Table tennis clubs, schools and people who practise at home need a partner that never tires. They want a ball launcher that hangs on the end of an ordinary table, serves balls with any spin and catches the returns, so that nobody has to stop and pick them up. One person carries it in, hangs it up without tools and puts it in a cupboard afterwards. Tilt, width of sweep and kind of spin may be set by hand between drills. Speed, spin strength, rate and speed of sweep are set while playing, from the player's end.

We make sports goods and sell under our own label and others', so the launcher has to assemble quickly and be repairable with a screwdriver. Throwing surfaces wear and must be replaceable by the user. It works indoors, with dust and lint, for several hours a day. Only low voltage may reach the table; a certified adapter supplies it.

Our works has moulding presses up to 700 t, a toolroom, a press shop, tube and wire benders, sheet-metal lasers, welding, powder coating and an assembly hall. Regular suppliers do die casting, extrusion, turned parts, gears, rubber, springs, sewing, printing, plating and electronics.

| Need | Target or limit |
|---|---|
| Volume | 12,000 a year |
| Ball | 40 mm, 2.7 g |
| Table | 2,740 x 1,525 mm, top 12 to 25 mm thick |
| Rate | adjustable, up to at least 60 balls a minute |
| Ball speed | up to at least 25 m/s |
| Spin | none, top, back, side and between |
| Direction | sweeps by itself between both far corners |
| Balls in circulation | at least 150 |
| Set up | at most 1,800 mm across, 400 mm behind the table's end |
| Put away | at most 500 mm wide, 1,000 mm high |
| Mass, complete | at most 7.5 kg |
| Supply | 12 V, rated 24 W |
| Works cost | at most 75 euros, with adapter and net |

**Design reasoning**

**What the throw and the table demand**

A 2.7 g ball at 30 m/s carries 0.5 x 0.0027 x 30² = 1.2 J. At 75 balls a minute that is only 1.5 W, so the throw needs surface speed and some stored energy more than power.

The far corners set the sweep. From a pivot 128 mm behind the table's end, a corner lies atan(762.5 / 2868) = 15 degrees off centre.

The third load is the robot's own weight. About 6 kg hangs on the table, plus 0.4 kg of balls, with its centre an estimated 150 mm behind the edge.

**Two wheels and a head that rolls**

One wheel against a fixed pad always adds spin. Three wheels give every spin electrically, but add a motor, a driver and a wheel, which would strain the 75 euros. Two wheels on separate motors give no spin, topspin or backspin by their speeds. Rolling the head by hand, 90 degrees each way with a click every 45, turns that into sidespin.

The wheels are 50 mm across with a gap of 37 mm, so a ball is squeezed by 3 mm; I estimate 30 N. Natural rubber of 50 Shore A is vulcanised round a nylon hub. At 13,000 rpm the tread runs at 3.14 x 0.05 x 13,000 / 60 = 34 m/s. The two wheels store about 10 J, so a throw takes 12% of their energy and 6% of their speed.

Each wheel sits directly on a 12 V, 10 W brushed motor. Separate ball bearings and a belt would spare the motor's bushes, but cost more. The pinch acts 8.2 mm from the bearing and bends the 2.3 mm shaft with 30 x 8.2 / 1.19 = 206 MPa. A steel shaft stands that once; fatigue at its knurled press fit has to be worked out before release, and wear of the sintered bush has to be tested.

**Getting balls up to the head**

The outlet is 266 mm above the table and the returns collect below it. A cleated belt would need two shafts, a tensioner and more than 750 mm of belt. Instead, a three-fingered wheel at the bottom pushes the balls up a column in single file, and each finger delivers one ball at the top. The channel is 44 mm wide. A check spring holds the stack while no finger pushes.

About ten balls weigh 0.27 N, and bending the check spring takes up to 2.4 N. At 38 mm radius that asks for 0.10 N m. The feed motor gives 2 W at 5,400 rpm, or 3.5 mN m. Three stages of 12 to 72 teeth make 216 to 1, so with 60% efficiency the wheel gets 0.46 N m at 25 rpm. The fingers are nylon, 1.4 mm thick, and bend away from a ball caught half in the track.

**Sweeping without a sensor**

A servo would need feedback and more cores in the lead. A crank that turns endlessly can't overrun. Its pin runs at 13.5 mm radius, 44 mm from the pan axis, and swings the head asin(13.5 / 44) = 17.9 degrees each way. It pushes on two levers; opening one by a notch adds lost motion and narrows that side. The head, 0.5 kg at 73 mm, needs roughly 0.5 x 0.073² x 3 = 0.01 N m plus friction. The drive gives 0.15 N m at 30 rpm.

Tilt is held by rubber washers that a brass knob squeezes. The head pulls with 0.5 x 9.81 x 0.055 = 0.27 N m. At 0.5 friction a washer holds it with 0.27 / (0.5 x 0.0047) = 115 N, easy for an M4 knob.

**Hanging on tops of 12 to 25 mm**

A floor stand would have to rise to table height and would use up the mass limit. Screw clamps would carry the robot, but take longer to fit. A hinged plate on top and two legs underneath let the weight do the clamping. Levelling feet on the legs, inclined at 60 degrees, move 15 mm to take up the 13 mm range. Knurled brass nuts, 22 mm across and 4 mm thick, lock them by hand; hexagon nuts would call for a spanner at every change of thickness.

Under a 25 mm top, with the legs splayed, the feet bear 162 mm inside the edge and press up with 63 x 178 / 134 = 84 N together. The pad then carries 147 N, which bends the plate's root with 147 x 0.028 = 4.1 N m. A 3 mm ABS plate with five ribs has a section modulus of 366 mm³ at the rib tops, so they see 11 of the 40 MPa at which ABS yields; creep has to be tested. Each leg, 12 x 2.5 mm steel tube, takes 42 N at 191 mm: 8 N m / 150 mm³ = 53 MPa.

**Catching wide, storing narrow**

A single trough as wide as the table can't go into a 500 mm cupboard. Two trays therefore fold up 90 degrees on the base. Open, they rest on horns about 90 mm outside their pivots. Their floors fall toward two ramps, which lead to the pickup wheel.

Three steel rods hold the mesh. The outer two are 962 mm long from pivot to top. In one piece, folded upright, they would stand 1,160 mm high. So a 10 mm tube slides 292 mm into a 12 mm one, locked by a snap button.

**What 12,000 a year pays for**

The large shapes are injection moulded: ABS for base, column and head, PP for the trays, nylon for the rod holder and clear polycarbonate for the ball cover, so that a jam can be seen. A tray covers about 0.15 m²; at 30 MPa it needs a 500 t press, which the works has. Most leave the mould in one direction; the column, discharge tube, pivot guide and a few others need slides.

The cost limit also decides where pieces repeat. One head shell serves both sides, turned half round. One transfer gear serves three places in two gear trains. The pinions are hobbed brass, because they are pressed on 2 mm shafts. Rods are sawn or bent tube; the side-net and control-box clamps are stamped strip.

**Current, cables and the player's end**

At rated torque the motors take 2 x 1.05 + 0.2 + 0.1 = 2.4 A, so the bought adapter gives 3 A. The controller holds the whole supply current to 24 / 12 = 2 A by cutting back the wheels. The control box clamps to the table, up to the player's end (3.0 m along, 0.8 m across), with keys for speed, spin, rate and sweep. A 4 m five-core lead brings 12 V and four switched returns to a board in the column. With 0.5 mm² cores, a wheel motor loses about 0.5 V. The head's lead loops outside the column, with slack for sweep, tilt and roll. Each motor channel senses current, and a jam pauses everything.

**Assembly and service**

The head closes round its discharge tube and hangs in the pivot guide. Column, gears, upper guide and sweep go together on the bench, and the column is lowered on two studs of the base. Rod holder, rods, support, trays and net follow.

One thumb nut frees the clear cover. Two cover screws and one wheel screw free a worn wheel, which is then tipped and comes out sideways. The lock nuts of the tilt and of the two cable sockets still need a spanner; a hand knob and knurled ring nuts must replace them.

**Check against the brief**

Four of the tests named below hold up the release: the grip of the feet's lock nuts, the ball speed at 2 A, the stopping time of the wheels and endurance.

- Volume: not shown; moulds and shared pieces suit 12,000 a year, but press and assembly hours have to be added up.
- Ball: met, with a 44 mm channel and at least 43 mm in the discharge tube.
- Table: met for tops of 12 to 25 mm. Neither hanging up nor a change of thickness needs a tool; whether the feet's knurled lock nuts hold when tightened by hand has to be tested.
- Rate: met, 25 x 3 = 75 a minute at 12 V, a few less behind the long lead.
- Speed: to be tested; about 30 m/s expected.
- Spin: met by layout; its strength is to be tested.
- Direction: met, 17.9 degrees against 15. Wide balls just over the net are out of reach: the full width is covered only over the last 500 mm.
- 150 balls: to be tested. The two floors have room for about 170 in one layer.
- Set up: met, about 1,600 mm across with the control box and 316 mm behind the edge.
- Put away: met, 448 mm over the horns and about 875 mm high.
- Mass: met, 6.7 kg.
- Supply: met, 12 V x 2 A = 24 W. All four motors at rated torque would take 29 W, so the controller's limit is needed. Feed, sweep and electronics take 0.4 A of it, which leaves each wheel motor 0.8 A of its rated 1.05 A. Ball speed at the full rate has to be tested under that limit. Only 12 V reaches the table; the adapter's certificate must be obtained.
- Dust, lint and hours a day: not shown; brush life, heat and clogging need an endurance test.
- Cost: not costed, which must be done before release. Two wheels, crank sweep, direct drive and shared pieces serve it.

The wheels turn within a finger's reach of the outlet, and without a brake they would coast to a stop. I can't accept that, so the control board shorts both wheel motors at every pause, with one more transistor for each; the stopping time has to be tested. While they run a finger can still reach them; the outlet needs a guard before release. Two other weak spots stay open. If someone holds the head, the stalled sweep puts 0.5 / 0.018 = 28 N on a small acetal tooth. Taken at the tip, that is about 107 MPa, more than acetal bears, so the last gear pair needs coarser teeth, and it must be proved that they last the half second until the jam cut-out acts. The net's hem leaves gaps of an estimated 35 mm, close to the size of a ball; a flap of mesh from the hem to the base and trays must close them.

design.py (build123d, millimetres) builds the pieces and their assembly, and ends with product, the parts list, where each made piece names the folder of its shop programs. Its other words: bodies: what moves as one, the first standing still; joins: how the copies of a body hold; joints: a tree, each at 0 in the pose drawn; stops: copies that meet at the end of a range; couples: gears, screws, belts and cables; followers: pushed along until they touch; cables: drawn only; order: each copy with the way it comes from, and how far; show: about six seconds of the product at work; stands: false if it is held, hung or bolted down; mounted: what a wall, door or bench holds; beside: lies by the product; pushed: stays until it is moved on; slings: cloth or cord fast to two bodies; bends: pressed aside as the other moves; limbs: a latch, tab or flap that bends as part of its piece; yearly: how many are made in a year; spec: the ratings, loads, sizes and flows of such a product; drives: what moves each axis; tools: tool points with their payload. Part 1 of 4:

FILE: design.py
"""S6-PRO table tennis robot: a two-wheel serving head on a ball column, with trays and a recycling net."""
import math
from functools import cache

from build123d import *


# x runs along the table's end, y back from its edge, z up from the feet of the base, which hangs on the table.
TABLE_Z, TABLE_THICK, TABLE_HALF = 235, 25, 762.5      # ITTF table, 1525 wide
BALL_D = 40                                            # ITTF ball
WALL, THIN, RIB, TRAY_WALL = 2.5, 2.0, 1.8, 3.0
DRAFT = 0.6
PILOT, CLEAR, BOSS = 2.3, 3.2, 6.0                     # ST2.9 tapping screws
BIG_PILOT, BIG_CLEAR, BIG_BOSS = 3.4, 4.5, 7.7         # ST4.2 tapping screws

# Base
FRONT_Y, REAR_Y, PANEL_DEPTH = 22, 248, 10
FOOT_X, PANEL_LEAN, SKIRT_Z = 180, 0.06, 32
FRONT_TOP, HINGE_TOP, REAR_TOP = 215, 235.5, 238
SUMP_SCREWS_FRONT = [(26, 105), (40, 192), (95, 166)]
SUMP_FOOT, SHUT_OFF = 34, 3.2                          # the sump's open underside leans, so that its mould shuts on a slope
SUMP_SCREWS_REAR = [(90, 70), (80, 126), (140, 128)]
SPINE_X, SPINE_T, SPINE_Y, BEAM_Z = 34, 2.4, 284, (55, 140)      # deep ribs that carry net and column down to the sump
DEFLECTOR_X, DEFLECTOR_Y, DEFLECTOR_TOP = (85, 94, 160), 162, (160, 169)
HORN_X, HORN_SEAT, HORN_ROOT = 224, 10, (160, 205)     # the trays rest on four horns under their rims
STUD_X, STUD_Y, PILLAR_Y = 72, 237, 229.5
SUMP_GATE, PANEL_GATE = (0, 54), (0, 140)

# Trays
TRAY_PIVOT_X, TRAY_PIVOT_Z, TRAY_FOLD = 127, 200, 90
TRAY_END, TRAY_FRONT, TRAY_REAR = 797, 18.2, 261.8
RIM_Z, RIM_RISE, RIM_TILT = 202.6, 0.058, 0.125        # height over the origin, slopes along x and y
TRAY_FLOOR, FLOOR_AT_Y, FLOOR_FALL = [(140, 169), (515, 203), (800, 259)], 250, 0.06      # an arc along x that falls toward the table
RAMP = [(62.5, 139), (167, 154)]
HAND_SLOT = [(743, 54, 4), (773, 58, 5), (775, 154, 5), (745, 160, 4), (741, 107, 150)]
GRIP_WALL, GRIP_SLOPE = 2.6, [(730, 34), (774, 0)]     # the lip round the hand slot: x, and depth under the rim
BUSH_D, BUSH_LENGTH, BUSH_FLANGE = 10, 4.1, 3.4
CLIP_SEAT, CLIP_CORD_Z = 5.2, 7.5
CLIP_PLACES = [(235, 255, 0), (565, 255, 0), (770, 255, 0), (790, 165, 90)]
SPARE_SLOTS = [(345, 255, 0), (455, 255, 0), (675, 255, 0), (335, 25, 0), (450, 25, 0), (610, 25, 0), (730, 25, 0)]

# Table support
HINGE_Y, HINGE_Z, KNUCKLE_R, SUPPORT_HALF = 23, 243, 7.3, 52
PAD_THICK, BLOCK_BOTTOM = 2, 178
LEG_X, LEG_Y, LEG_SPLAY = 32, 11, 25
LEG_D, LEG_WALL, LEG_BEND_R = 12, 2.5, 24
LEG_PROUD, LEG_DROP, LEG_RUN, LEG_RISE, LEG_TIP = 4.5, 76, 120, 60, 45
FOOT_THREAD, FOOT_PITCH, FOOT_STUD, FOOT_D, FOOT_COLLAR, FOOT_NUT, FOOT_NUT_D = 8, 1.25, 35, 18, 4, 4, 22      # M8 levelling foot and knurled lock nut
LEG_TAP = 33                                           # a foot is fully in under a top of 25, and 15 out under one of 12
LEG_PIN_D, LEG_PIN_Z, CAP_SCREW = 3, 1.5, (12, 9)
PLATE_RIB_X, PLATE_RIB_W = (-42, -21, 0, 21, 42), 2.4
RIB_TAIL, RIB_TAIL_H = 9, 5                            # the ribs of the plate run on under the cap, over the block
LEG_STOP = (3, 10.4, -5.2, 7.5)                        # the lugs at one end of a leg's cross pin, in x and y from its axis

# Net rods and net
ROD_Y, ROD_D, ROD_TOP_D, ROD_WALL, ROD_BEND_R, ROD_TIP = 300, 12, 10, 0.8, 270, 30
ROD_PIVOT, ROD_ANGLE, ROD_TAIL = (28, 192), 37, 9
CENTRE_PIN_Z, CENTRE_BEND_Z = 186, 560
ROD_LOWER, ROD_INNER_END, ROD_BEND_START, BUTTON_AT, BUTTON_D = 400, 294, 692, 340, 5
ROD_ROOM, ROD_HOLE, BUTTON_HOLE = 6.3, 4.2, BUTTON_D + 0.3
HOLDER_COVER_T, HOLDER_RIB, ROD_PIN, ROD_PIN_END = 3.4, 6, 20, ROD_Y + ROD_ROOM + 2.2
HOLDER_SCREWS, HOLDER_COVER_SCREWS = [(48, 226), (14, 205)], [(18.15, 234), (16, 179), (69.5, 210)]
HEM = [(0, 249), (102, 248)]                           # behind the base the hem runs close over the holder and under the outer rods
MESH_PITCH, THREAD_W, THREAD_T, CORD_D = 15, 0.9, 0.4, 3.8
POST_Y, POST_D, POST_WALL, POST_BOTTOM, POST_TOP = -1185, 12, 1.5, 200, 410
CLAMP_T, CLAMP_W, CLAMP_JAW, CLAMP_GAP, CLAMP_SCREW = 6, 25, 30, 42, 18

# Column
STACK_Y, COLUMN_HALF, COLUMN_TOP, NECK_TOP = 182, 38, 451, 464
FACE_Y, FLOOR_Y, SEAM_Y, BACK_Y = 184, 204, 224, 245.5
CHANNEL_HALF, FLARE_X, EAR_THICK = 22, 49, 4
FEED_Z, TRACK_R, HUB_R, HUB_Y, DOME_Y, SCOOP_TOP = 126, 58, 12, 178, 162.5, 137
FINGER_R, FINGER_Y, FINGER_T = 43, 182, 1.4
COVER_BOTTOM, COVER_TOP, COVER_STUD = 150, 438.5, (31.5, 374)
COVER_RIB_Z = [213 + 47 * k for k in range(5)]
BACK_SCREWS, FEED_PLATE_SCREWS, COLLECTOR_SCREW = [(20, 256), (20, 430)], [(36, 92), (72, 170)], (50, 76)
SOCKET_AT, LEAD_Z = (-18, 290), 385
SOCKET_HOLE, SOCKET_FLATS = 12.2, 11                   # GX12 panel socket
WIRE_HOLE, WIRE_HOLE_D = (-29.5, 310), 10              # passes the plug of the feed motor
JUNCTION_Y, JUNCTION_Z, JUNCTION_HALF, JUNCTION_SCREWS = 234, 330, (24, 14), [(19.5, 0), (-19.5, -7)]
JUNCTION_PLUGS = {"box": (4, -7), "head": (7.96, 7), "feed": (-5, 7), "sweep": (-13.5, 7)}      # JST VH 5, VH 3, XH 2 and PH 2
CHECK_AT, PEG_D, PEG_LENGTH, PEG_CIRCLE = (17.5, 246), 5.25, 7, 10
CHECK_ROOM, CHECK_ROOM_X, CHECK_ROOM_Y = 20, 30, (174, 199)      # the niche into which the check spring swings
COIL_OD, COIL_WIRE, COIL_LENGTHS, CHECK_SPRING = 7, 1, (50, 75, 100), (7, 1, 28)

# Gears, all 12 to 72: three stages give 216 to 1 for the feed and for the sweep
FINE, COARSE, SMALL, LARGE, SHIFT, BACKLASH = 0.5, 1, 12, 72, 0.3, 0.07
STAGE = LARGE / SMALL
FINE_CENTRES, COARSE_CENTRES = FINE * (SMALL + LARGE) / 2, COARSE * (SMALL + LARGE) / 2
WHEEL_W, PINION_W, COARSE_W, MOTOR_PINION_W, GEAR_PIN = 3, 3.5, 6, 4.5, 2
PINION_BORE, GEAR_PIN_SEAT = GEAR_PIN - 0.05, GEAR_PIN - 0.015
FEED_GEAR_Y = (211.5, 215, 221.6)                      # rear faces of the three wheels
SWEEP_GEAR_Z = (550.2, 546.7, 543.2)                   # undersides of the three wheels

# Upper guide, pan and tilt
SHOT_Z, PAN_Y, TILT_Y, GUIDE_TOP, CAP_TOP, CAP_REAR = 501, 128, 110, 533, 579, 198
CAP_FRONT, CAP_BLISTER = 137.5, 43                     # set back so that the raised head sweeps past it; the blister covers a gear
TILT_DOWN, TILT_UP, ROLL_RANGE = 30, 25, 90
GUIDE_SCREW, GUIDE_PEG, GUIDE_TIES = (166, 447.5), (198, 458), [(225, 519), (225, 478)]
TOWER_X, FACE_SCREW, GUIDE_FRONT = (30.7, 34.7), (-31.7, 454.5), 158
GIMBAL_HALF, GIMBAL_HIGH, TILT_FACE = 28, 26.5, 31
CRANK_Y, CRANK_R, CRANK_PIN, CRANK_RING = 172, 13.5, 4, 32
LEVER_X, LEVER_W, LEVER_OPEN, LEVER_GAP, LEVER_TAIL, LEVER_PEG_Y = 11, 7, 18.5, 2.1, 96, 90
ADAPTER_Z, LEVER_Z, LEVER_H, POST_H = 533.5, 2.1, 4.8, 7.2
CATCH_ROOT, CATCH_H, SPIGOT_D, SPIGOT_FLATS = 68, 2.6, 9, 7
CASE_Z, DECK_Z = 541, 554
CASE_SCREW, DECK_SCREWS, CAP_BOSS, SWEEP_WIRE = (32, 178), [(-32, 168), (34, 146), (22, 188)], (42, 147), (-31, 190)
SWEEP_WIRE_D = 8                                       # passes the plug of the sweep motor

# Head; its pieces are built round the middle of the wheel gap
WHEEL_Y, FACE_FRONT, HEAD_REAR = 55, -35, 37
HEAD_HALF, HEAD_WAIST, HEAD_END, SHELL = 77, 41, 25, 2.2
OUTLET_D, BARREL_R, BARREL_END = 45, 24.4, 32.2
LOBE_X, LOBE_Z, LOBE_FRONT, LOBE_REAR = 66, 63, -24, 37
WHEEL_D, WHEEL_GAP, TYRE_W, TYRE_BORE = 50, 37, 10, 30      # the tyres pinch a ball with about 30 N
RIM_R, RIM_W, HUB_WEB, KEY_HOLES, KEY_HOLE_D, KEY_HOLE_R = (18.4, 20), 6.8, 2.2, 12, 2.4, 17
WHEEL_Z = (WHEEL_D + WHEEL_GAP) / 2
WHEEL_SLOT = (-7, 14)                                  # wider toward the side cover, so that a worn wheel slides off its adapter
MOTOR_X, MOTOR_HOLES = 11, 16                          # 385 motor
SHELL_TIES, LOBE_SCREWS = [(-26, 69), (27, 68)], [(-15, -57), (28, -57)]
TUBE_R, BORE_R, BELL_R, BELL_Y, TUBE_PAD, BOLT_SEAT = 24, 21.9, 28.3, (27.5, 34.4), 27.15, 24.6
DETENT_Y, DETENT_D, DETENT_DEPTH, DETENT_VEE = 31.2, 5, 1, 110
PLUNGER_D, PLUNGER_SEAT, PLUNGER_L, PLUNGER_COLLAR, PLUNGER_X = 6, 5.85, 7, (6.5, 1), BELL_R + 0.4      # press-in spring plunger
DETENT_X = BELL_R - DETENT_DEPTH + DETENT_D / 2
SHELL_PILOT, DUCT_Y, DUCT_Z, DUCT_W = (5.2, 1.5), (31.5, 34.7), 40, 5
ADAPTER_AF, ADAPTER_SPAN, SHAFT_D, ADAPTER_BORE, ADAPTER_BORE_DEPTH, ADAPTER_THREAD = 6, (-7.5, 3), 2.3, 2.25, 6.3, 4.8
WIRE_D, WIRE_RUNS, WIRE_BENDS, WIRE_BEND_R = 0.5, (8, 17, 4), (17, 45), 2

# Hand nuts, M4: neck diameter and length, head diameter, length, depth of thread
TILT_KNOB, COVER_NUT, COLUMN_NUT = (8, 10, 16, 17, 11.5), (8, 14, 12, 21, 9), (10, 2, 13, 15, 8)

# Control box, built lying on its back
BOX_X, BOX_W, BOX_SEAM, BOX_H, BOX_SOCKET_Z, BOX_SOCKET_WALL = (-115, 85), 92, 24, 28.5, 14, 3
BOARD_X, BOARD_HALF, BOARD_Z, BOARD_T = (-70, 80), 41, 10, 1.6
BOARD_SCREWS = [(-65, -36), (-65, 36), (75, -36), (75, 36), (4, -36)]
BOX_SCREWS = [(-104, -35), (-104, 35), (60, 0)]
READOUT_X, READOUT_Y, KEY_Y, START_KEY = [-38 + 28 * k for k in range(4)], 24, (-8, -26), (68, -20)
KEYS = [(x, y) for x in READOUT_X for y in KEY_Y] + [START_KEY]
KEY_D, KEY_GAP, KEY_SKIRT, SWITCH_H, SWITCH_TRAVEL, JACK_Y, JACK_Z, HEADER_X = 10, 0.2, 0.8, 5, 0.25, 18, 18, -62
CLIP_T, CLIP_W, CLIP_HOLES, CLIP_AT = 4, 56, 38, (-15, 24)
BOX_Y, LEAD_TURNS, LEAD_COIL_R = -1020, 4, 85      # its 4 m lead lets it be clamped anywhere up to the player's end; the spare length lies coiled

X, Y, Z = "X", "Y", "Z"


# ---------------------------------------------------------------- sketch and feature helpers

def spot(axis, a, b, level):
    """The point (a, b) of a sketch across the axis: (y, z) across X, (x, z) across Y, (x, y) across Z."""
    return Vector({X: (level, a, b), Y: (a, level, b), Z: (a, b, level)}[axis])


def polar(centre, radius, angle):
    return centre[0] + radius * math.cos(math.radians(angle)), centre[1] + radius * math.sin(math.radians(angle))


def lean(length, draft=DRAFT):
    return abs(length) * math.tan(math.radians(draft))


def flipped(points):
    return [(-p[0], *p[1:]) for p in points]


def both(points):
    """Points of the right side, followed by their mirror images."""
    return points + flipped(points)[::-1]


def rect(a0, a1, b0, b1, r=0):
    return [(a0, b0, r), (a1, b0, r), (a1, b1, r), (a0, b1, r)]


def hexagon(across):
    return [polar((0, 0), across / math.sqrt(3), 60 * k) for k in range(6)]


def strip(a, b, width, r=0):
    """A rib of that width from a to b."""
    angle = math.degrees(math.atan2(b[1] - a[1], b[0] - a[0]))
    return [(*polar(p, width / 2, angle + turn), r) for p, turn in ((a, -90), (b, -90), (b, 90), (a, 90))]


def outline(axis, points, level, inset=0.0, slopes=(0, 0)):
    """A sketch through corners (a, b) or (a, b, radius), moved inward by inset, on a plane that may slope."""
    flat = [Vector(p[0], p[1]) for p in points]
    sense = math.copysign(1, sum(p.cross(q).Z for p, q in zip(flat, flat[1:] + flat[:1])))
    place = lambda v: spot(axis, v.X, v.Y, level + slopes[0] * v.X + slopes[1] * v.Y)
    corners = []
    for k, p in enumerate(flat):
        come, go = (p - flat[k - 1]).normalized(), (flat[(k + 1) % len(flat)] - p).normalized()
        turn = math.atan2(come.cross(go).Z, come.dot(go))
        p = p + Vector(-come.Y - go.Y, come.X + go.X) * (sense * inset / (1 + come.dot(go)))
        radius = points[k][2] if len(points[k]) > 2 else 0
        if radius:
            radius = max(radius - inset * sense * math.copysign(1, turn), 0.2)
            reach, bulge = radius * math.tan(abs(turn) / 2), radius / math.cos(turn / 2) - radius
            corners.append([p - come * reach, p + (go - come).normalized() * bulge, p + go * reach])
        else:
            corners.append([p])
    edges = []
    for corner, following in zip(corners, corners[1:] + corners[:1]):
        if len(corner) == 3:
            edges.append(Edge.make_three_point_arc(*map(place, corner)))
        if (following[0] - corner[-1]).length > 1e-6:
            edges.append(Edge.make_line(place(corner[-1]), place(following[0])))
    return Face(Wire(edges))


def pad(axis, points, start, end, draft=DRAFT, inset=0.0, mode=Mode.ADD):
    """Extrudes an outline from one level to another; it narrows by the draft on its way."""
    sketch = outline(axis, points, start, inset)
    if not draft:
        return extrude(sketch, abs(end - start), dir=spot(axis, 0, 0, end - start), mode=mode)
    return loft([sketch, outline(axis, points, end, inset + lean(end - start, draft))], ruled=True, mode=mode)


def pocket(axis, points, start, end, draft=DRAFT, inset=0.0):
    return pad(axis, points, start, end, draft, inset, Mode.SUBTRACT)


def boss(axis, centres, d, start, end, draft=DRAFT, mode=Mode.ADD):
    """Round bosses of diameter d at their root."""
    planes = [Plane(spot(axis, a, b, start), z_dir=spot(axis, 0, 0, end - start)) for a, b in centres]
    height = abs(end - start)
    if draft:
        return add([Solid.make_cone(d / 2, d / 2 - lean(height, draft), height, plane) for plane in planes], mode=mode)
    return add([Solid.make_cylinder(d / 2, height, plane) for plane in planes], mode=mode)


def hole(axis, centres, d, start, end, draft=0):
    return boss(axis, centres, d, start, end, draft, Mode.SUBTRACT)


def pilot(axis, centres, mouth, end, d=PILOT):
    """The hole for a tapping screw; it narrows with its core pin."""
    return hole(axis, centres, d, mouth, end, 0.5)


def turned(points, mode=Mode.ADD):
    """Revolves a section of (radius, z) about z."""
    return revolve(outline(Y, points, 0), Axis.Z, mode=mode)


def round_edges(part, axis, level, radius):
    """Rounds the outer edges of the face that lies across the axis at that level."""
    way = spot(axis, 0, 0, 1)
    faces = [f for f in part.faces().filter_by(Plane(origin=(0, 0, 0), z_dir=way)) if abs(f.center().dot(way) - level) < 1e-4]
    return fillet(max(faces, key=lambda f: f.area).outer_wire().edges(), radius)


def teeth(module, count, shift):
    """A sketch of involute teeth, 20 degrees, with one tooth on +x."""
    pressure, pitch = math.radians(20), module * count / 2
    base, root, tip = pitch * math.cos(pressure), pitch + module * (shift - 1.25), pitch + module * (shift + 1)
    involute = lambda a: math.tan(a) - a
    thick = module * (math.pi / 2 + 2 * shift * math.tan(pressure)) - BACKLASH
    half = lambda r: math.degrees(thick / 2 / pitch + involute(pressure) - involute(math.acos(min(base / r, 1))))
    start = max(base, root)
    flank = [start, start + 0.4 * (tip - start), tip]
    at = lambda r, angle: Vector(*polar((0, 0), r, angle))
    edges = []
    for k in range(count):
        middle = 360 * k / count
        up, down = [at(r, middle - half(r)) for r in flank], [at(r, middle + half(r)) for r in flank[::-1]]
        feet = [at(root, middle + half(root)), at(root, middle + 360 / count - half(root))]
        edges += [Edge.make_three_point_arc(*up), Edge.make_line(up[-1], down[0]), Edge.make_three_point_arc(*down), Edge.make_line(*feet)]
        if start > root:
            edges += [Edge.make_line(at(root, middle - half(root)), up[0]), Edge.make_line(down[-1], feet[0])]
    return Face(Wire(edges))


def bent_path(start, heading, toward, runs, bends, radius):
    """The centre line of bent stock: straight runs with a bend between each two, all in one plane."""
    here, heading, toward, edges = Vector(start), Vector(heading), Vector(toward), []
    for run, bend in zip(runs, (*bends, 0)):
        edges.append(Edge.make_line(here, here + heading * run))
        here += heading * run
        if bend:
            side, angle = math.copysign(1, bend), math.radians(bend)
            arc = [here + heading * (radius * math.sin(a)) + toward * (side * radius * (1 - math.cos(a))) for a in (0, abs(angle) / 2, abs(angle))]
            edges.append(Edge.make_three_point_arc(*arc))
            here = arc[-1]
            heading, toward = heading * math.cos(angle) + toward * math.sin(angle), toward * math.cos(angle) - heading * math.sin(angle)
    return Wire(edges)


def swept(path, d, wall=0):
    with BuildPart() as stock:
        with BuildSketch(Plane(path @ 0, z_dir=path % 0)):
            Circle(d / 2)
            if wall:
                Circle(d / 2 - wall, mode=Mode.SUBTRACT)
        sweep(path=path)
    return stock.part


# Gear centres: output wheel, second and first transfer gear, motor
FEED_ANGLES, SWEEP_ANGLES = (135, 104, 168), (-30, -150, 170)
FEED_TRAIN, SWEEP_TRAIN = [(0, FEED_Z)], [(0, CRANK_Y)]
for centres, feed_angle, sweep_angle in zip((COARSE_CENTRES, FINE_CENTRES, FINE_CENTRES), FEED_ANGLES, SWEEP_ANGLES):
    FEED_TRAIN.append(polar(FEED_TRAIN[-1], centres, feed_angle))
    SWEEP_TRAIN.append(polar(SWEEP_TRAIN[-1], FINE_CENTRES, sweep_angle))
FEED_MOTOR_HOLES, SWEEP_MOTOR_HOLES, MOTOR_SPIGOT = 17, 16, 6.45      # 370 and 310 motors, centred by their bearing bosses
FEED_MOTOR_EXIT = polar(FEED_TRAIN[3], 7.5, FEED_ANGLES[2])      # a keyhole lets the motor out with its pinion on
FEED_MOTOR_SCREWS = [polar(FEED_TRAIN[3], FEED_MOTOR_HOLES / 2, FEED_ANGLES[2] + a) for a in (90, -90)]
SWEEP_MOTOR_SCREWS = [polar(SWEEP_TRAIN[3], SWEEP_MOTOR_HOLES / 2, SWEEP_ANGLES[2] + a) for a in (90, -90)]


# ---------------------------------------------------------------- base and trays

def panel_edge(z):
    return FOOT_X - PANEL_LEAN * z


PANEL_FOOT = [(152, SKIRT_Z, 4), (168, 0, 3), (FOOT_X, 0, 3)]
FRONT_PANEL = both(PANEL_FOOT + [(panel_edge(FRONT_TOP), FRONT_TOP, 15), (86, FRONT_TOP, 10), (64, HINGE_TOP, 6)])
REAR_PANEL = both(PANEL_FOOT + [(panel_edge(REAR_TOP), REAR_TOP, 38)])
TRAY_PIVOTS = both([(TRAY_PIVOT_X, TRAY_PIVOT_Z)])
LUG_X = (SUPPORT_HALF + 0.4, SUPPORT_HALF + 4.8)
BLOCK_STOP_Y, HINGE_SEAT = FRONT_Y - 1, 5.95


def hinge_cheek():
    """The lug of the support hinge, which runs down the front panel as a rib."""
    with BuildPart() as cheek:
        pad(Y, rect(*LUG_X, 60, HINGE_Z + 8), FRONT_Y + PANEL_DEPTH, 7, inset=-0.1)
        pad(X, [(23, 62), (22, 62), (9, 160, 30), (9, 215, 20), (15, HINGE_Z + 7.2, 6), (32, HINGE_Z + 7.5), (32, HINGE_TOP - 1), (23, HINGE_TOP - 1)], 40, 70, 0, mode=Mode.INTERSECT)
    return cheek.part


def horn_outline(y):
    low, high = HORN_ROOT
    top = rim_z(HORN_X, y) + 2
    return [(panel_edge(low) - 2, low), (HORN_X, top - 16, 4), (HORN_X, top), (HORN_X - HORN_SEAT, top), (HORN_X - HORN_SEAT - 4, top - 9, 4), (panel_edge(high) - 2, high)]


def horn(root, face):
    """Reaches from a panel's edge into the hollow rim of a tray, and carries it about 90 from its pivot."""
    with BuildPart() as stop:
        pad(Y, horn_outline(root), root, face)
        rim_slab(rect(150, 250, 0, 280), -20, TRAY_WALL, mode=Mode.SUBTRACT)
    return stop.part


def pair(part):
    return [part, part.mirror(Plane.YZ)]


def make_front_panel():
    rear = FRONT_Y + PANEL_DEPTH
    with BuildPart() as panel:
        pad(Y, FRONT_PANEL, rear, FRONT_Y)
        round_edges(panel, Y, FRONT_Y, 1.5)
        pocket(Y, FRONT_PANEL, rear, FRONT_Y + WALL, inset=WALL)
        for x, top in ((-110, 213.5), (-26, 234), (0, 234), (26, 234), (110, 213.5)):
            pad(Y, strip((x, SKIRT_Z + 1.5), (x, top), RIB), FRONT_Y + 2, rear)
        for z in (105, 150, 181):
            pad(Y, strip((1.5 - panel_edge(z), z), (panel_edge(z) - 1.5, z), RIB), FRONT_Y + 2, rear)
        add(pair(hinge_cheek()) + pair(horn(FRONT_Y + WALL, FRONT_Y)))
        pad(Y, rect(-44, 44, BLOCK_BOTTOM, BLOCK_BOTTOM + 4), FRONT_Y + 1, BLOCK_STOP_Y)
        boss(Y, both(SUMP_SCREWS_FRONT), BOSS, FRONT_Y + 2, rear)
        pilot(Y, both(SUMP_SCREWS_FRONT), rear, FRONT_Y + 1.8)
        boss(Y, TRAY_PIVOTS, BIG_BOSS + 1, FRONT_Y + 2, rear)
        pilot(Y, TRAY_PIVOTS, FRONT_Y, rear, BIG_PILOT)
        hole(X, [(HINGE_Y, HINGE_Z)], HINGE_SEAT, -70, 70)
    return panel.part


def deflector(inset):
    """A low wedge on a ramp, whose side and top lead the balls forward past the foot of the column; with an inset, its core."""
    (inner, nose, outer), (tip, top) = DEFLECTOR_X, DEFLECTOR_TOP
    foot = lambda x, y: (x, ramp_z(x, y) + 0.5)
    root = [foot(inner, REAR_Y), foot(outer, REAR_Y), (outer, top, 3), (inner, top, 3)]
    end = [foot(inner + 1, DEFLECTOR_Y), foot(nose, DEFLECTOR_Y), (nose, tip, 3), (inner + 1, tip, 3)]
    with BuildPart() as wedge:
        loft([outline(Y, root, REAR_Y, inset), outline(Y, end, DEFLECTOR_Y + inset, inset)], ruled=True)
        if inset:
            pad(Y, root, REAR_Y, REAR_Y + PANEL_DEPTH, -DRAFT, inset)
    return wedge.part


def rear_panel_skin():
    with BuildPart() as skin:
        pad(Y, REAR_PANEL, REAR_Y + PANEL_DEPTH, REAR_Y)
        for x in (-STUD_X, STUD_X):
            pad(Y, rect(x - 10, x + 10, 172, REAR_TOP, 4), REAR_Y + PANEL_DEPTH, PILLAR_Y)
    return skin.part


def make_rear_panel():
    rear = REAR_Y + PANEL_DEPTH
    with BuildPart() as panel:
        add(rear_panel_skin())
        pocket(Y, REAR_PANEL, rear, REAR_Y + WALL, inset=WALL)
        for side in (1, -1):
            pad(Y, strip((side * 108, SKIRT_Z + 1.5), (side * 108, 236.5), RIB), REAR_Y + 2, rear)
            pad(Y, strip((side * SPINE_X, SKIRT_Z + 1.5), (side * SPINE_X, 236.5), SPINE_T), REAR_Y + 2, SPINE_Y)
        for z in BEAM_Z:
            loft([outline(Y, strip((-half, z), (half, z), SPINE_T), y, lean(y - REAR_Y)) for half, y in ((125, REAR_Y + 2), (80, SPINE_Y))], ruled=True)
        boss(Y, [PANEL_GATE], 4.6, REAR_Y + 2, SPINE_Y)
        for z in (100, 160):
            pad(Y, strip((1.5 - panel_edge(z), z), (panel_edge(z) - 1.5, z), RIB), REAR_Y + 2, rear)
        for side in (1, -1):
            pad(Y, strip((side * 108, TRAY_PIVOT_Z), (side * (panel_edge(TRAY_PIVOT_Z) - 1.5), TRAY_PIVOT_Z), RIB), REAR_Y + 2, rear)
            # under the pivot, and under the edge on which a folded tray comes to rest
            for x in (TRAY_PIVOT_X, STUD_X + 15):
                pad(Y, strip((side * x, 160), (side * x, 236.5), RIB), REAR_Y + 2, rear)
        add(pair(deflector(0)) + pair(horn(rear, rear - WALL)))
        add(pair(deflector(THIN)), mode=Mode.SUBTRACT)
        for x in (-STUD_X, STUD_X):
            # the stud's hexagon head slides into a T-slot under the top of each pillar
            pocket(Y, rect(x - 7.5, x + 7.5, 174.5, REAR_TOP - 8, 1.5), rear, PILLAR_Y + WALL)
            pocket(Y, rect(x - 3.85, x + 3.85, REAR_TOP - 6.1, REAR_TOP - WALL), rear, PILLAR_Y + WALL)
            pocket(Y, rect(x - 2.4, x + 2.4, REAR_TOP - 4, REAR_TOP + 2), rear, STUD_Y - 2.05)
        boss(Y, TRAY_PIVOTS + both(HOLDER_SCREWS), BIG_BOSS + 1, REAR_Y + 2, rear)
        pilot(Y, TRAY_PIVOTS, rear, REAR_Y + 0.95, BIG_PILOT)
        pilot(Y, both(HOLDER_SCREWS), rear, REAR_Y, BIG_PILOT)
        hole(Y, both(SUMP_SCREWS_REAR), CLEAR, REAR_Y, rear)
        hole(Y, [SUMP_GATE], 8, REAR_Y, REAR_Y + 0.7, 20)      # relief for the sump's gate scar
    return panel.part


SUMP_FRONT = FRONT_Y + PANEL_DEPTH
WELL = [(RAMP[0][0], 64, 8), (*RAMP[0], 8), RAMP[1]]
SUMP = both(WELL + [(RAMP[1][0], SKIRT_Z)])


def ramp_z(x, y):
    (x0, z0), (x1, z1) = RAMP
    return z0 + (abs(x) - x0) * (z1 - z0) / (x1 - x0) - lean(y - SUMP_FRONT)


def sump_skin():
    with BuildPart() as skin:
        pad(Y, SUMP, SUMP_FRONT, REAR_Y)
        pocket(X, [(SUMP_FRONT, 0), (REAR_Y, 0), (REAR_Y, SUMP_FOOT + lean(REAR_Y - SUMP_FRONT, SHUT_OFF)), (SUMP_FRONT, SUMP_FOOT)], -FOOT_X, FOOT_X, 0)
    return skin.part


def make_sump():
    """Two ramps that lead from the trays into the well of the feed."""
    with BuildPart() as sump:
        add(sump_skin())
        pocket(Y, both(WELL + [(RAMP[1][0], 20)]), SUMP_FRONT, REAR_Y - WALL, inset=WALL)
        pad(Y, both([(63.5, 63, 8), (63.5, 138, 8), (164, 152.5), (164, 162, 4), (100, 204, 10)]), SUMP_FRONT, SUMP_FRONT + WALL, 0)
        hole(Y, both(SUMP_SCREWS_FRONT), CLEAR, SUMP_FRONT, SUMP_FRONT + WALL)
        boss(Y, both(SUMP_SCREWS_REAR), BOSS, REAR_Y - 2, REAR_Y - 9)
        pilot(Y, both(SUMP_SCREWS_REAR), REAR_Y, REAR_Y - 9)
    return sump.part


def rim_z(x, y):
    return RIM_Z + RIM_RISE * x + RIM_TILT * y


def rim_slab(points, top, bottom, inset=0.0, draft=0.0, mode=Mode.ADD):
    """A slab under the sloping rim of the tray, between two depths."""
    levels = ((top, inset), (bottom, inset + lean(bottom - top, draft)))
    return loft([outline(Z, points, RIM_Z - depth, step, (RIM_RISE, RIM_TILT)) for depth, step in levels], ruled=True, mode=mode)


TRAY_MOUTH = [(panel_edge(0) + 0.5, 0), (panel_edge(400) + 0.5, 400), (900, 400), (900, 0)]


def tray_tub(grow):
    """The room of the tray, grown by the wall for its outside."""
    floor = [Vector(x, FLOOR_AT_Y, z - grow) for x, z in TRAY_FLOOR]
    across = Vector(0, -1, -FLOOR_FALL) * FLOOR_AT_Y
    with BuildPart() as tub:
        plan = lambda depth: rect(150, 784 + 1.6 * grow - 1.3 * depth, 31 - grow + lean(depth, 1), 249 + grow - lean(depth, 1))
        loft([outline(Z, plan(depth), RIM_Z - depth, 0, (RIM_RISE, RIM_TILT)) for depth in (-8.5, 110)], ruled=True)
        top = [Vector(p.X, FLOOR_AT_Y, 340) for p in (floor[2], floor[0])]
        side = Wire([Edge.make_three_point_arc(*floor), Edge.make_line(floor[2], top[0]), Edge.make_line(*top), Edge.make_line(top[1], floor[0])])
        add(Solid.extrude(Face(side).translate(across * -0.1), across * 1.2), mode=Mode.INTERSECT)
        inner = lambda e: e.center().X > 151 and e.center().Z < rim_z(e.center().X, e.center().Y) + 7.5
        fillet([e for e in tub.edges() if inner(e)], 10 + grow)
    return tub.part


def tray_band():
    """The turned-down edge of the rim, which deepens toward the base and ends in the two arms."""
    plan = [(90, TRAY_FRONT), (TRAY_END, TRAY_FRONT, 16), (TRAY_END, TRAY_REAR, 16), (90, TRAY_REAR)]
    with BuildPart() as depth:
        rim_slab(rect(560, 810, 0, 280), -1, 12)
        for y0, y1, low in ((0, 60, 178), (220, 280, 184)):
            tip, y = TRAY_PIVOT_X - 12, (y0 + y1) / 2
            pad(Y, [(tip - 4, 300), (tip, TRAY_PIVOT_Z - 12, 11), (200, low, 100), (600, rim_z(600, y) - 8), (600, 300)], y0, y1, 0)
    with BuildPart() as band:
        rim_slab(plan, 0, 75, draft=DRAFT)
        rim_slab([(70, *plan[0][1:]), *plan[1:3], (70, *plan[3][1:])], 0, 76, 3.5, -DRAFT, Mode.SUBTRACT)
        add(depth.part, mode=Mode.INTERSECT)
    return band.part


def clip_seat_z(x, y):
    return rim_z(x, y) + 1


def grip_lip():
    """Stands round the hand slot, with cheeks that slope down into the floor."""
    (x0, depth), (x1, _) = GRIP_SLOPE
    rise = depth / (x1 - x0)
    with BuildPart() as lip:
        pad(Z, HAND_SLOT, 215, 290, inset=-GRIP_WALL - lean(75))
        loft([outline(Z, rect(700, 800, 30, 190), RIM_Z - rise * x1 - below, 0, (RIM_RISE + rise, RIM_TILT)) for below in (0, 60)], ruled=True, mode=Mode.INTERSECT)
        rim_slab(rect(700, 800, 30, 190), 0, 60, mode=Mode.INTERSECT)
        add(tray_tub(TRAY_WALL / 2), mode=Mode.INTERSECT)
    return lip.part


def make_right_tray():
    plan = [(150, TRAY_FRONT), (TRAY_END, TRAY_FRONT, 16), (TRAY_END, TRAY_REAR, 16), (150, TRAY_REAR)]
    oblong = lambda x, y, turn, length, width, r=0: strip(polar((x, y), length / 2, turn), polar((x, y), -length / 2, turn), width, r)
    with BuildPart() as tray:
        add(tray_tub(TRAY_WALL))
        rim_slab(plan, 0, TRAY_WALL, inset=1)
        rim_slab(rect(100, 850, -20, 300), -40, 0, mode=Mode.SUBTRACT)
        add(tray_tub(0), mode=Mode.SUBTRACT)
        pad(Y, TRAY_MOUTH, 0, 300, 0, mode=Mode.INTERSECT)
        add(tray_band())
        add(grip_lip())
        pocket(Z, HAND_SLOT, 290, 215)
        for x, y, turn in CLIP_PLACES:
            top = clip_seat_z(x, y)
            pad(Z, oblong(x, y, turn, 14, 8), top, top - CLIP_SEAT, 0)
        for x, y, turn in CLIP_PLACES + SPARE_SLOTS:
            pocket(Z, oblong(x, y, turn, 10.6, 4.3, 0.4), rim_z(x, y) + 2, rim_z(x, y) - CLIP_SEAT + 0.6)
        hole(Y, [(TRAY_PIVOT_X, TRAY_PIVOT_Z)], BUSH_D + 0.25, 0, 300)
    return tray.part


def make_left_tray():
    with BuildPart() as tray:
        add(make_right_tray().mirror(Plane.YZ))
    return tray.part


def make_pivot_bush():
    with BuildPart() as bush:
        turned([(BIG_CLEAR / 2, 0), (BUSH_D / 2 - 0.4, 0), (BUSH_D / 2, 0.4), (BUSH_D / 2, BUSH_LENGTH), (8, BUSH_LENGTH),
                (8, BUSH_LENGTH + BUSH_FLANGE, 0.6), (BIG_CLEAR / 2, BUSH_LENGTH + BUSH_FLANGE)])
    return bush.part


def make_net_clip():
    """A split ring for the cord in the hem, on two barbed legs."""
    under = -CLIP_SEAT - 0.1
    leg = [(0.7, 4.8), (0.7, under - 3.2), (1.6, under - 3.2), (2.55, under - 0.6), (2.55, under), (2, under), (2, 0), (3.3, 0), (3.3, 1.3), (2, 2.2), (2, 4.8)]
    with BuildPart() as clip:
        for end in (-1, 1):
            boss(X, [(0, CLIP_CORD_Z)], 7.6, 0, 11 * end)
            for side in (leg, flipped(leg)):
                pad(X, side, 0, 5 * end)
        for end in (-1, 1):
            boss(X, [(0, CLIP_CORD_Z)], CORD_D, 0, 11 * end, -DRAFT, Mode.SUBTRACT)
            pocket(X, rect(-1.35, 1.35, CLIP_CORD_Z, 14), 0, 11 * end, -DRAFT)
    return clip.part


# ---------------------------------------------------------------- table support

PLATE_Z = TABLE_Z + PAD_THICK
TABLE_PLATE = both([(41, -56, 9), (SUPPORT_HALF, 1)])
LEG_AXES = both([(LEG_X, LEG_Y)])


def knuckle_round():
    """What is cut off behind the hinge pin so that the support can swing over."""
    with BuildPart() as waste:
        pad(X, rect(HINGE_Y, HINGE_Y + 20, HINGE_Z - 20, HINGE_Z + 20), -60, 60, 0)
        hole(X, [(HINGE_Y, HINGE_Z)], 2 * KNUCKLE_R, -60, 60)
    return waste.part


def leg_stops():
    """Four lugs round the right leg; at each end of its swivel both ends of the cross pin lie against them."""
    splay, half, reach = math.radians(LEG_SPLAY), LEG_PIN_D / 2, LEG_STOP[1] + 1
    swivel = [(0, -half), (reach, -half), (reach, half / math.cos(splay) + reach * math.tan(splay)), (0, half / math.cos(splay))]
    top = HINGE_Z + LEG_PIN_D
    with BuildPart() as lugs:
        for end in (1, -1):
            round_leg = lambda points: [(LEG_X + end * p[0], LEG_Y + end * p[1]) for p in points]
            pad(Z, round_leg(rect(*LEG_STOP)), HINGE_Z, top)
            pocket(Z, round_leg(swivel), HINGE_Z, top, -DRAFT)
        boss(Z, [(LEG_X, LEG_Y)], LEG_D + 1.2, HINGE_Z, top, -DRAFT, Mode.SUBTRACT)
    return lugs.part


def make_table_plate():
    """The ribbed plate that lies on the table, with the block in which the legs swivel."""
    block_rear, middle = BLOCK_STOP_Y + lean(PLATE_Z - BLOCK_BOTTOM), (HINGE_Z + BLOCK_BOTTOM) / 2
    with BuildPart() as plate:
        pad(Z, rect(-SUPPORT_HALF, SUPPORT_HALF, 0.4, block_rear, 2), PLATE_Z, BLOCK_BOTTOM)
        pad(Z, rect(-SUPPORT_HALF, SUPPORT_HALF, 0.4, HINGE_Y + 8), PLATE_Z, HINGE_Z)
        add(knuckle_round(), mode=Mode.SUBTRACT)
        pad(Z, TABLE_PLATE, PLATE_Z, PLATE_Z + 3)
        for x in PLATE_RIB_X:
            line = [(x * 0.78, -50), (x, 1), (x, RIB_TAIL)] if x else [(0, -50), (0, RIB_TAIL)]
            rib = [(a - PLATE_RIB_W / 2, y) for a, y in line] + [(a + PLATE_RIB_W / 2, y) for a, y in line[::-1]]
            loft([outline(Z, rib, PLATE_Z + 2), outline(Z, rib, HINGE_Z + 5.5, 0.2, (0, 0.16))], ruled=True)
        pocket(Z, rect(-60, 60, 0.2, RIB_TAIL + 1), HINGE_Z + 8, HINGE_Z + RIB_TAIL_H, 0)
        add(pair(leg_stops()))
        cheek = lambda way: [(LEG_X + way * reach, LEG_Y + y, 1) for reach, y in ((4.6, -8.3), (8.2, -3.4), (8.2, 3.4), (4.6, 8.3))]
        outer = cheek(1) + [(49.7, LEG_Y + 8.3, 1), (49.7, LEG_Y - 8.3, 1)]
        for room in (both(cheek(-1)), outer, flipped(outer)):
            pocket(Z, room, BLOCK_BOTTOM, HINGE_Z - WALL - 2)
        boss(Z, both([CAP_SCREW]), BOSS, HINGE_Z - 2, HINGE_Z - 9)
        pilot(Z, both([CAP_SCREW]), HINGE_Z, HINGE_Z - 9)
        for end in (HINGE_Z, BLOCK_BOTTOM):
            boss(Z, LEG_AXES, LEG_D + 0.25, middle, end, -DRAFT, Mode.SUBTRACT)
        hole(X, [(HINGE_Y, HINGE_Z)], 6.2, -60, 60)
    return plate.part


def rib_notches():
    """The ways of the plate's ribs through the front wall of the cap."""
    half = PLATE_RIB_W / 2 + 0.4
    with BuildPart() as notches:
        for x in PLATE_RIB_X:
            pad(Z, rect(x - half, x + half, -1, 4), HINGE_Z, HINGE_Z + KNUCKLE_R - THIN, 3)
    return notches.part


def make_support_cap():
    """Closes over the leg ends, and makes the upper half of the bore that turns on the hinge pin."""
    top = HINGE_Z + KNUCKLE_R
    with BuildPart() as cap:
        pad(Z, rect(-SUPPORT_HALF, SUPPORT_HALF, 0.4, HINGE_Y + 8, 1), HINGE_Z, top, inset=0.06)
        add(knuckle_round(), mode=Mode.SUBTRACT)
        pocket(Z, rect(-49.8, 49.8, 2.4, 18.8, 1), HINGE_Z, top - THIN)
        add(rib_notches(), mode=Mode.SUBTRACT)
        boss(Z, both([CAP_SCREW]), 9, top - 1, HINGE_Z)
        hole(Z, both([CAP_SCREW]), 6, top, HINGE_Z + 2.5, DRAFT)
        hole(Z, both([CAP_SCREW]), CLEAR, top, HINGE_Z)
        hole(X, [(HINGE_Y, HINGE_Z)], 6.2, -60, 60)
    return cap.part


TABLE_PAD = rect(-38, 38, -50, -6, 6)


def make_table_pad():
    with BuildPart() as rubber:
        pad(Z, TABLE_PAD, 0, PAD_THICK, 0)
    return rubber.part


LEG_BENDING = ((0, 0, LEG_PROUD), (0, 0, -1), (0, -1, 0), (LEG_PROUD + LEG_DROP, LEG_RUN, LEG_TIP), (90, LEG_RISE), LEG_BEND_R)


LEG_PATH = bent_path(*LEG_BENDING)
LEG_END = Plane(LEG_PATH @ 1, x_dir=(1, 0, 0), z_dir=LEG_PATH % 1).location


def make_leg():
    """Its end is tapped M8 for the levelling foot."""
    with BuildPart() as leg:
        add(swept(LEG_PATH, LEG_D, LEG_WALL))
        hole(X, [(0, LEG_PIN_Z)], LEG_PIN_D, -LEG_D, LEG_D)
        with Locations(LEG_END):
            Cylinder(FOOT_THREAD / 2, LEG_TAP, align=(Align.CENTER, Align.CENTER, Align.MAX), mode=Mode.SUBTRACT)
    return leg.part


def make_foot_nut():
    """A thin knurled nut that locks a levelling foot by hand; it bears on the leg's end with z = 0."""
    bore, r, c = FOOT_THREAD / 2, FOOT_NUT_D / 2, 0.5
    with BuildPart() as nut:
        turned([(bore, 0), (r - c, 0), (r, c), (r, FOOT_NUT - c), (r - c, FOOT_NUT), (bore, FOOT_NUT)])
    return nut.part


# ---------------------------------------------------------------- net rods and side posts

HOLDER = both([(42, 170, 8), (77, 203, 6), (77, 244, 14)])
HOLDER_Y = REAR_Y + PANEL_DEPTH
ROD_PINS = both([ROD_PIVOT]) + [(0, CENTRE_PIN_Z)]


def holder_skin():
    with BuildPart() as skin:
        pad(Y, HOLDER, HOLDER_Y, ROD_Y - ROD_ROOM)
    return skin.part


def make_rod_holder():
    floor, top = ROD_Y - ROD_ROOM, ROD_Y + ROD_ROOM
    under = polar(ROD_PIVOT, ROD_D / 2 + 1.5, ROD_ANGLE - 90)
    rest = strip(polar(under, 22, ROD_ANGLE), polar(under, 52, ROD_ANGLE), 3.1)
    guide = rect(ROD_D / 2 + 0.05, ROD_D / 2 + 2.6, 178, 242)
    with BuildPart() as holder:
        add(holder_skin())
        pocket(Y, HOLDER, HOLDER_Y, floor - WALL, inset=WALL)
        for x in (-SPINE_X, SPINE_X):
            pocket(Y, strip((x, 165), (x, 178), SPINE_T + 0.8), HOLDER_Y, SPINE_Y + 0.5)
        for wall in (rest, flipped(rest), guide, flipped(guide)):
            pad(Y, wall, floor - 1, top)
        boss(Y, both(HOLDER_SCREWS), 12.6, floor - 2, HOLDER_Y)
        hole(Y, both(HOLDER_SCREWS), 9, floor, HOLDER_Y + 4, DRAFT)
        hole(Y, both(HOLDER_SCREWS), BIG_CLEAR, floor, HOLDER_Y)
        boss(Y, both(HOLDER_COVER_SCREWS), BIG_BOSS + 0.1, floor - 1, top)
        pilot(Y, both(HOLDER_COVER_SCREWS), top, floor, BIG_PILOT)
        boss(Y, ROD_PINS, 8, floor - 2, floor - 7)
        hole(Y, ROD_PINS, 3.9, floor, ROD_PIN_END - ROD_PIN)
    return holder.part


HOLDER_BACK = ROD_Y + ROD_ROOM + HOLDER_COVER_T


def make_holder_cover():
    """A ribbed plate, screwed down on both sides of each rod. Its blind holes carry the outer ends of the rod pins, and keep them in."""
    top = HOLDER_BACK + HOLDER_RIB
    with BuildPart() as cover:
        pad(Y, HOLDER, ROD_Y + ROD_ROOM, top)
        pocket(Y, HOLDER, top, HOLDER_BACK, inset=THIN)
        for start, end in (((-76, 222), (76, 222)), ((-68, 196), (68, 196)), ((-50, 179), (-50, 243)), ((50, 179), (50, 243))):
            pad(Y, strip(start, end, THIN), HOLDER_BACK, top)
        hole(Y, both(HOLDER_COVER_SCREWS), BIG_CLEAR, ROD_Y, HOLDER_BACK)
        hole(Y, ROD_PINS, 4.2, ROD_Y, ROD_PIN_END + 0.25)
    return cover.part


CENTRE_BENDING = ((0, 0, -ROD_TAIL), (0, 0, 1), (0, -1, 0), (ROD_TAIL + CENTRE_BEND_Z - CENTRE_PIN_Z, ROD_TIP), (90,), ROD_BEND_R)
UPPER_BENDING = ((0, 0, ROD_INNER_END), (0, 0, 1), (0, -1, 0), (ROD_BEND_START - ROD_INNER_END, ROD_TIP), (90,), ROD_BEND_R)


def make_centre_rod():
    with BuildPart() as rod:
        add(swept(bent_path(*CENTRE_BENDING), ROD_D, ROD_WALL))
        hole(Y, [(0, 0)], ROD_HOLE, -ROD_D, ROD_D)
    return rod.part


def make_lower_rod():
    with BuildPart() as rod:
        boss(Z, [(0, 0)], ROD_D, -ROD_TAIL, ROD_LOWER, 0)
        hole(Z, [(0, 0)], ROD_D - 2 * ROD_WALL, -ROD_TAIL, ROD_LOWER)
        hole(Y, [(0, 0)], ROD_HOLE, -ROD_D, ROD_D)
        hole(Y, [(0, BUTTON_AT)], BUTTON_HOLE, 0, ROD_D)
    return rod.part


def make_upper_rod():
    with BuildPart() as rod:
        add(swept(bent_path(*UPPER_BENDING), ROD_TOP_D, ROD_WALL))
        hole(Y, [(0, BUTTON_AT)], BUTTON_HOLE, 0, ROD_D)
    return rod.part


def channel(thick, width, jaw, gap):
    """A strip bent into a C along y: the web's inside is at x = 0, the jaws point to +x, the upper one's underside is at z = 0."""
    with BuildPart() as bent:
        pad(Y, [(jaw, thick), (-thick, thick, 2 * thick), (-thick, -gap - thick, 2 * thick), (jaw, -gap - thick),
                (jaw, -gap), (0, -gap, thick), (0, 0, thick), (jaw, 0)], -width / 2, width / 2, 0)
    return bent.part


def make_post_clamp():
    with BuildPart() as clamp:
        add(channel(CLAMP_T, CLAMP_W, CLAMP_JAW, CLAMP_GAP))
        hole(Z, [(CLAMP_SCREW, 0)], 6, -CLAMP_GAP - CLAMP_T, -CLAMP_GAP)      # M6
    return clamp.part

def make_post():
    with BuildPart() as post:
        boss(Z, [(0, 0)], POST_D, 0, POST_TOP - POST_BOTTOM, 0)
        hole(Z, [(0, 0)], POST_D - 2 * POST_WALL, 0, POST_TOP - POST_BOTTOM)
    return post.part


# ---------------------------------------------------------------- column and feed

FOOT_R = TRACK_R + WALL
FOOT = [(FOOT_R, FEED_Z - FOOT_R, FOOT_R), (FOOT_R, 144, 4), (84, 158, 8), (84, 186, 14), (COLUMN_HALF, 218, 8)]
NECK_HALF = COLUMN_HALF - WALL - 0.2
EAR_Z = REAR_TOP - lean(REAR_Y + PANEL_DEPTH - SEAM_Y)
FLARE = both([(FLARE_X, EAR_Z, 2), (FLARE_X, 335, 300), (COLUMN_HALF + 0.2, 435, 100), (COLUMN_HALF + 0.2, COLUMN_TOP - 0.2)])
# The balls go round the wheel, up its right side and through an S-bend into the column.
# The bend is so gentle that no ball pushes the next more than 20 degrees off its way.
S_ANGLE, STRIPPER_ANGLES = 45, (24, 41)
S_REACH = TRACK_R * math.tan(math.radians(S_ANGLE / 2))
S_CORNER = FEED_Z + S_REACH + (TRACK_R - CHANNEL_HALF) / math.tan(math.radians(S_ANGLE))
S_CENTRE, S_OUTER = (CHANNEL_HALF + TRACK_R, S_CORNER + S_REACH), TRACK_R + 2 * CHANNEL_HALF
LIP, STRIPPER_END = [polar(S_CENTRE, S_OUTER, 180 + a) for a in STRIPPER_ANGLES]
STRIPPER = [LIP, (LIP[0] - 2.6, LIP[1] + 1), (STRIPPER_END[0] - 2.4, STRIPPER_END[1] - 0.6), STRIPPER_END]
BALL_WAY = [(CHANNEL_HALF, NECK_TOP + 8), (CHANNEL_HALF, S_CORNER, TRACK_R), (TRACK_R, FEED_Z + S_REACH, TRACK_R), (TRACK_R, FEED_Z - TRACK_R, TRACK_R),
            (-TRACK_R, FEED_Z - TRACK_R, TRACK_R), (-TRACK_R, LIP[1], 33), LIP,
            (-CHANNEL_HALF, S_CENTRE[1] - S_OUTER * math.tan(math.radians(STRIPPER_ANGLES[0] / 2)), S_OUTER - 2), (-CHANNEL_HALF, NECK_TOP + 8)]


def side_bays():
    """The wire channels beside the balls; the left one widens into the bay of the feed motor."""
    with BuildPart() as bays:
        pad(Y, both([(52, 143), (81.5, 159.5, 6), (81.5, 184.6, 12), (35.3, 216.8, 10), (35.3, 436.5), (TOWER_X[0], 440.5), (TOWER_X[0], NECK_TOP + 5)]), FACE_Y, FLOOR_Y)
        pad(Y, BALL_WAY, FACE_Y, FLOOR_Y, -DRAFT, -THIN, Mode.SUBTRACT)
    return bays.part


def track_wall():
    """Carries the outer wall of the track forward to the cover, so that a ball can't be squeezed out sideways."""
    front = DOME_Y + 0.3
    with BuildPart() as wall:
        pad(Y, BALL_WAY, FACE_Y, front, inset=-THIN)
        pocket(Y, BALL_WAY, FACE_Y, front, -DRAFT)
        pad(Y, rect(0, 100, SCOOP_TOP + 0.3, 200), FACE_Y, front, mode=Mode.INTERSECT)
    return wall.part


SWEEP_NOTCH = (rect(-30, -24, NECK_TOP - 4, NECK_TOP + 2), SEAM_Y, FLOOR_Y + 6.5)      # way of the sweep leads


def make_column():
    gears, motor = FEED_TRAIN[1:3], FEED_TRAIN[3]
    behind, thrust, ears = FLOOR_Y + WALL, FEED_GEAR_Y[2] - COARSE_W - 0.2, both([COLLECTOR_SCREW])
    tower, shoulder = rect(*TOWER_X, 443.2, 452, 1), rect(32.4, 35.2, 442, 447.2, 0.5)
    with BuildPart() as column:
        pad(Y, both(FOOT + [(COLUMN_HALF, COLUMN_TOP), (NECK_HALF, COLUMN_TOP), (NECK_HALF, NECK_TOP)]), SEAM_Y, FACE_Y)
        pad(Y, FLARE, SEAM_Y, SEAM_Y - WALL, 0)
        for x, z in ears:
            pad(Y, strip((x * 0.82, z + 8), (x, z), 2.8), SEAM_Y, FACE_Y)
        boss(Y, ears, BOSS + 1.5, SEAM_Y, FACE_Y)
        pocket(Y, BALL_WAY, FACE_Y, FLOOR_Y)
        add(side_bays(), mode=Mode.SUBTRACT)
        pocket(Y, both(FOOT + [(COLUMN_HALF, COLUMN_TOP - 1), (NECK_HALF - 1, COLUMN_TOP - 1), (NECK_HALF - 1, NECK_TOP)]), SEAM_Y, behind, inset=WALL)
        add(track_wall())
        # stripper, low enough for the fingers to pass over it
        pad(Y, STRIPPER, FLOOR_Y + 1, FINGER_Y + 5)
        pad(Y, strip((0, S_CENTRE[1]), (0, NECK_TOP - 0.6), RIB), FLOOR_Y + 1, FLOOR_Y - 1.5)
        for z in COVER_RIB_Z[1:]:
            pad(Y, strip((-CHANNEL_HALF - 1, z), (CHANNEL_HALF + 1, z), RIB), FLOOR_Y + 1, FLOOR_Y - 1)
        boss(Y, [CHECK_AT], PEG_D, FLOOR_Y, FLOOR_Y - PEG_LENGTH, 0)
        hole(Y, [CHECK_AT], 2.2, behind, FLOOR_Y - PEG_LENGTH + 1.5)
        pocket(Y, strip((CHANNEL_HALF - 1, CHECK_AT[1]), (CHECK_ROOM_X, CHECK_AT[1]), CHECK_ROOM), FACE_Y, CHECK_ROOM_Y[1], 3)
        boss(Y, [COVER_STUD], 8.4, FLOOR_Y + 1, FACE_Y)
        hole(Y, [COVER_STUD], 4.7, behind, FACE_Y, 0.5)
        pad(Y, rect(COVER_STUD[0] - 5.5, COVER_STUD[0] - 3.6, COVER_STUD[1] - 4, COVER_STUD[1] + 4), behind - 1, behind + 3)      # keeps the stud's head from turning
        for side in (tower, flipped(tower)):
            pad(Y, side, FACE_Y + 1, GUIDE_SCREW[0] - 4.9, 0.5)
        boss(Y, [FACE_SCREW], BOSS, FLOOR_Y, GUIDE_FRONT + WALL + 0.3, 0.5)
        pilot(Y, [FACE_SCREW], GUIDE_FRONT, GUIDE_FRONT + 12)
        for side in (shoulder, flipped(shoulder)):
            pocket(Y, side, behind + 1, FACE_Y + 3)
        # seats of the feed motor and its gears
        boss(Y, FEED_TRAIN[:1], 17, behind - 1, thrust)
        hole(Y, FEED_TRAIN[:1], 12.4, thrust, FLOOR_Y, 0.5)
        for centre, y in zip(gears, FEED_GEAR_Y[1::-1]):
            boss(Y, [centre], 4.6, behind - 1, y - WHEEL_W - 0.15)
        hole(Y, gears, GEAR_PIN_SEAT, SEAM_Y, FLOOR_Y + 1)
        hole(Y, [motor], MOTOR_SPIGOT, FLOOR_Y, behind)
        hole(Y, [FEED_MOTOR_EXIT], 7.7, FLOOR_Y, behind)
        pocket(Y, strip(motor, FEED_MOTOR_EXIT, 3.6), FLOOR_Y, behind, 0)
        hole(Y, FEED_MOTOR_SCREWS, CLEAR, FLOOR_Y, behind)
        hole(Y, [WIRE_HOLE], WIRE_HOLE_D, FLOOR_Y, behind)
        pocket(Y, *SWEEP_NOTCH)
        screws = both(BACK_SCREWS + FEED_PLATE_SCREWS)
        boss(Y, screws, BOSS + 0.3, behind - 1, SEAM_Y)
        pilot(Y, screws, SEAM_Y, behind)
        pilot(Y, ears, FACE_Y, FLOOR_Y - 10)
        hole(Y, ears, 4.2, SEAM_Y, FLOOR_Y - 10, DRAFT)
        for side in (1, -1):
            hole(X, [GUIDE_SCREW], 4, 29 * side, 40 * side)      # M3 heat-set insert
            hole(X, [GUIDE_PEG], 4.2, 29 * side, 40 * side)
    return column.part


def socket_hole(axis, centre, start, end):
    """The cut-out of a GX12 panel socket; two flats keep it from turning."""
    a, b = centre
    with BuildPart() as room:
        boss(axis, [centre], SOCKET_HOLE, start, end, 0)
        pad(axis, rect(a - SOCKET_FLATS / 2, a + SOCKET_FLATS / 2, b - SOCKET_HOLE, b + SOCKET_HOLE), start, end, 0, mode=Mode.INTERSECT)
    return room.part


JUNCTION_BOSSES = [(x, JUNCTION_Z + z) for x, z in JUNCTION_SCREWS]


def make_junction_board():
    """Takes the five cores from the socket to a keyed plug for the head, the feed and the sweep."""
    x, y = JUNCTION_HALF
    with BuildPart() as board:
        pad(Z, rect(-x, x, -y, y, 2), 0, BOARD_T, 0)
        hole(Z, JUNCTION_SCREWS, CLEAR, 0, BOARD_T)
    return board.part


def column_back_skin():
    with BuildPart() as skin:
        pad(Y, FLARE, SEAM_Y, BACK_Y)
        round_edges(skin, Y, BACK_Y, 1.5)
        pad(Y, rect(-STUD_X - 10, STUD_X + 10, EAR_Z, EAR_Z + EAR_THICK + 0.4), SEAM_Y, BACK_Y - 0.5)
    return skin.part


def make_column_back():
    """Closes the column and hangs it on the studs of the base."""
    gusset = [(FLARE_X - 1, EAR_Z + 2), (STUD_X - 9, EAR_Z + 2), (STUD_X - 9, EAR_Z + 5), (FLARE_X - 1, EAR_Z + 24)]
    with BuildPart() as back:
        add(column_back_skin())
        for side in (gusset, flipped(gusset)):
            pad(Y, side, SEAM_Y, SEAM_Y + WALL, 0)
        pocket(Y, FLARE, SEAM_Y, BACK_Y - WALL, inset=WALL)
        for x in (-STUD_X, STUD_X):
            pocket(Y, rect(x - 2.35, x + 2.35, EAR_Z - 2, EAR_Z + 8), SEAM_Y, STUD_Y + 2.05)
        boss(Y, both(BACK_SCREWS), 10.4, BACK_Y - 2, SEAM_Y)
        hole(Y, both(BACK_SCREWS), 6.6, BACK_Y, SEAM_Y + WALL, DRAFT)
        hole(Y, both(BACK_SCREWS), CLEAR, BACK_Y, SEAM_Y)
        pad(Y, rect(COVER_STUD[0] - 3, COVER_STUD[0] + 3, COVER_STUD[1] - 1.1, COVER_STUD[1] + 1.1), BACK_Y - 2, FLOOR_Y + WALL + 3.3)      # keeps the cover stud in
        add(socket_hole(Y, SOCKET_AT, BACK_Y, BACK_Y - WALL), mode=Mode.SUBTRACT)
        boss(Y, JUNCTION_BOSSES, BOSS, BACK_Y - 2, JUNCTION_Y)
        pilot(Y, JUNCTION_BOSSES, JUNCTION_Y, BACK_Y - WALL)
        pocket(Y, rect(-FLARE_X - 2, -36, LEAD_Z - 1.75, LEAD_Z + 1.75), SEAM_Y, SEAM_Y + 12)
    return back.part
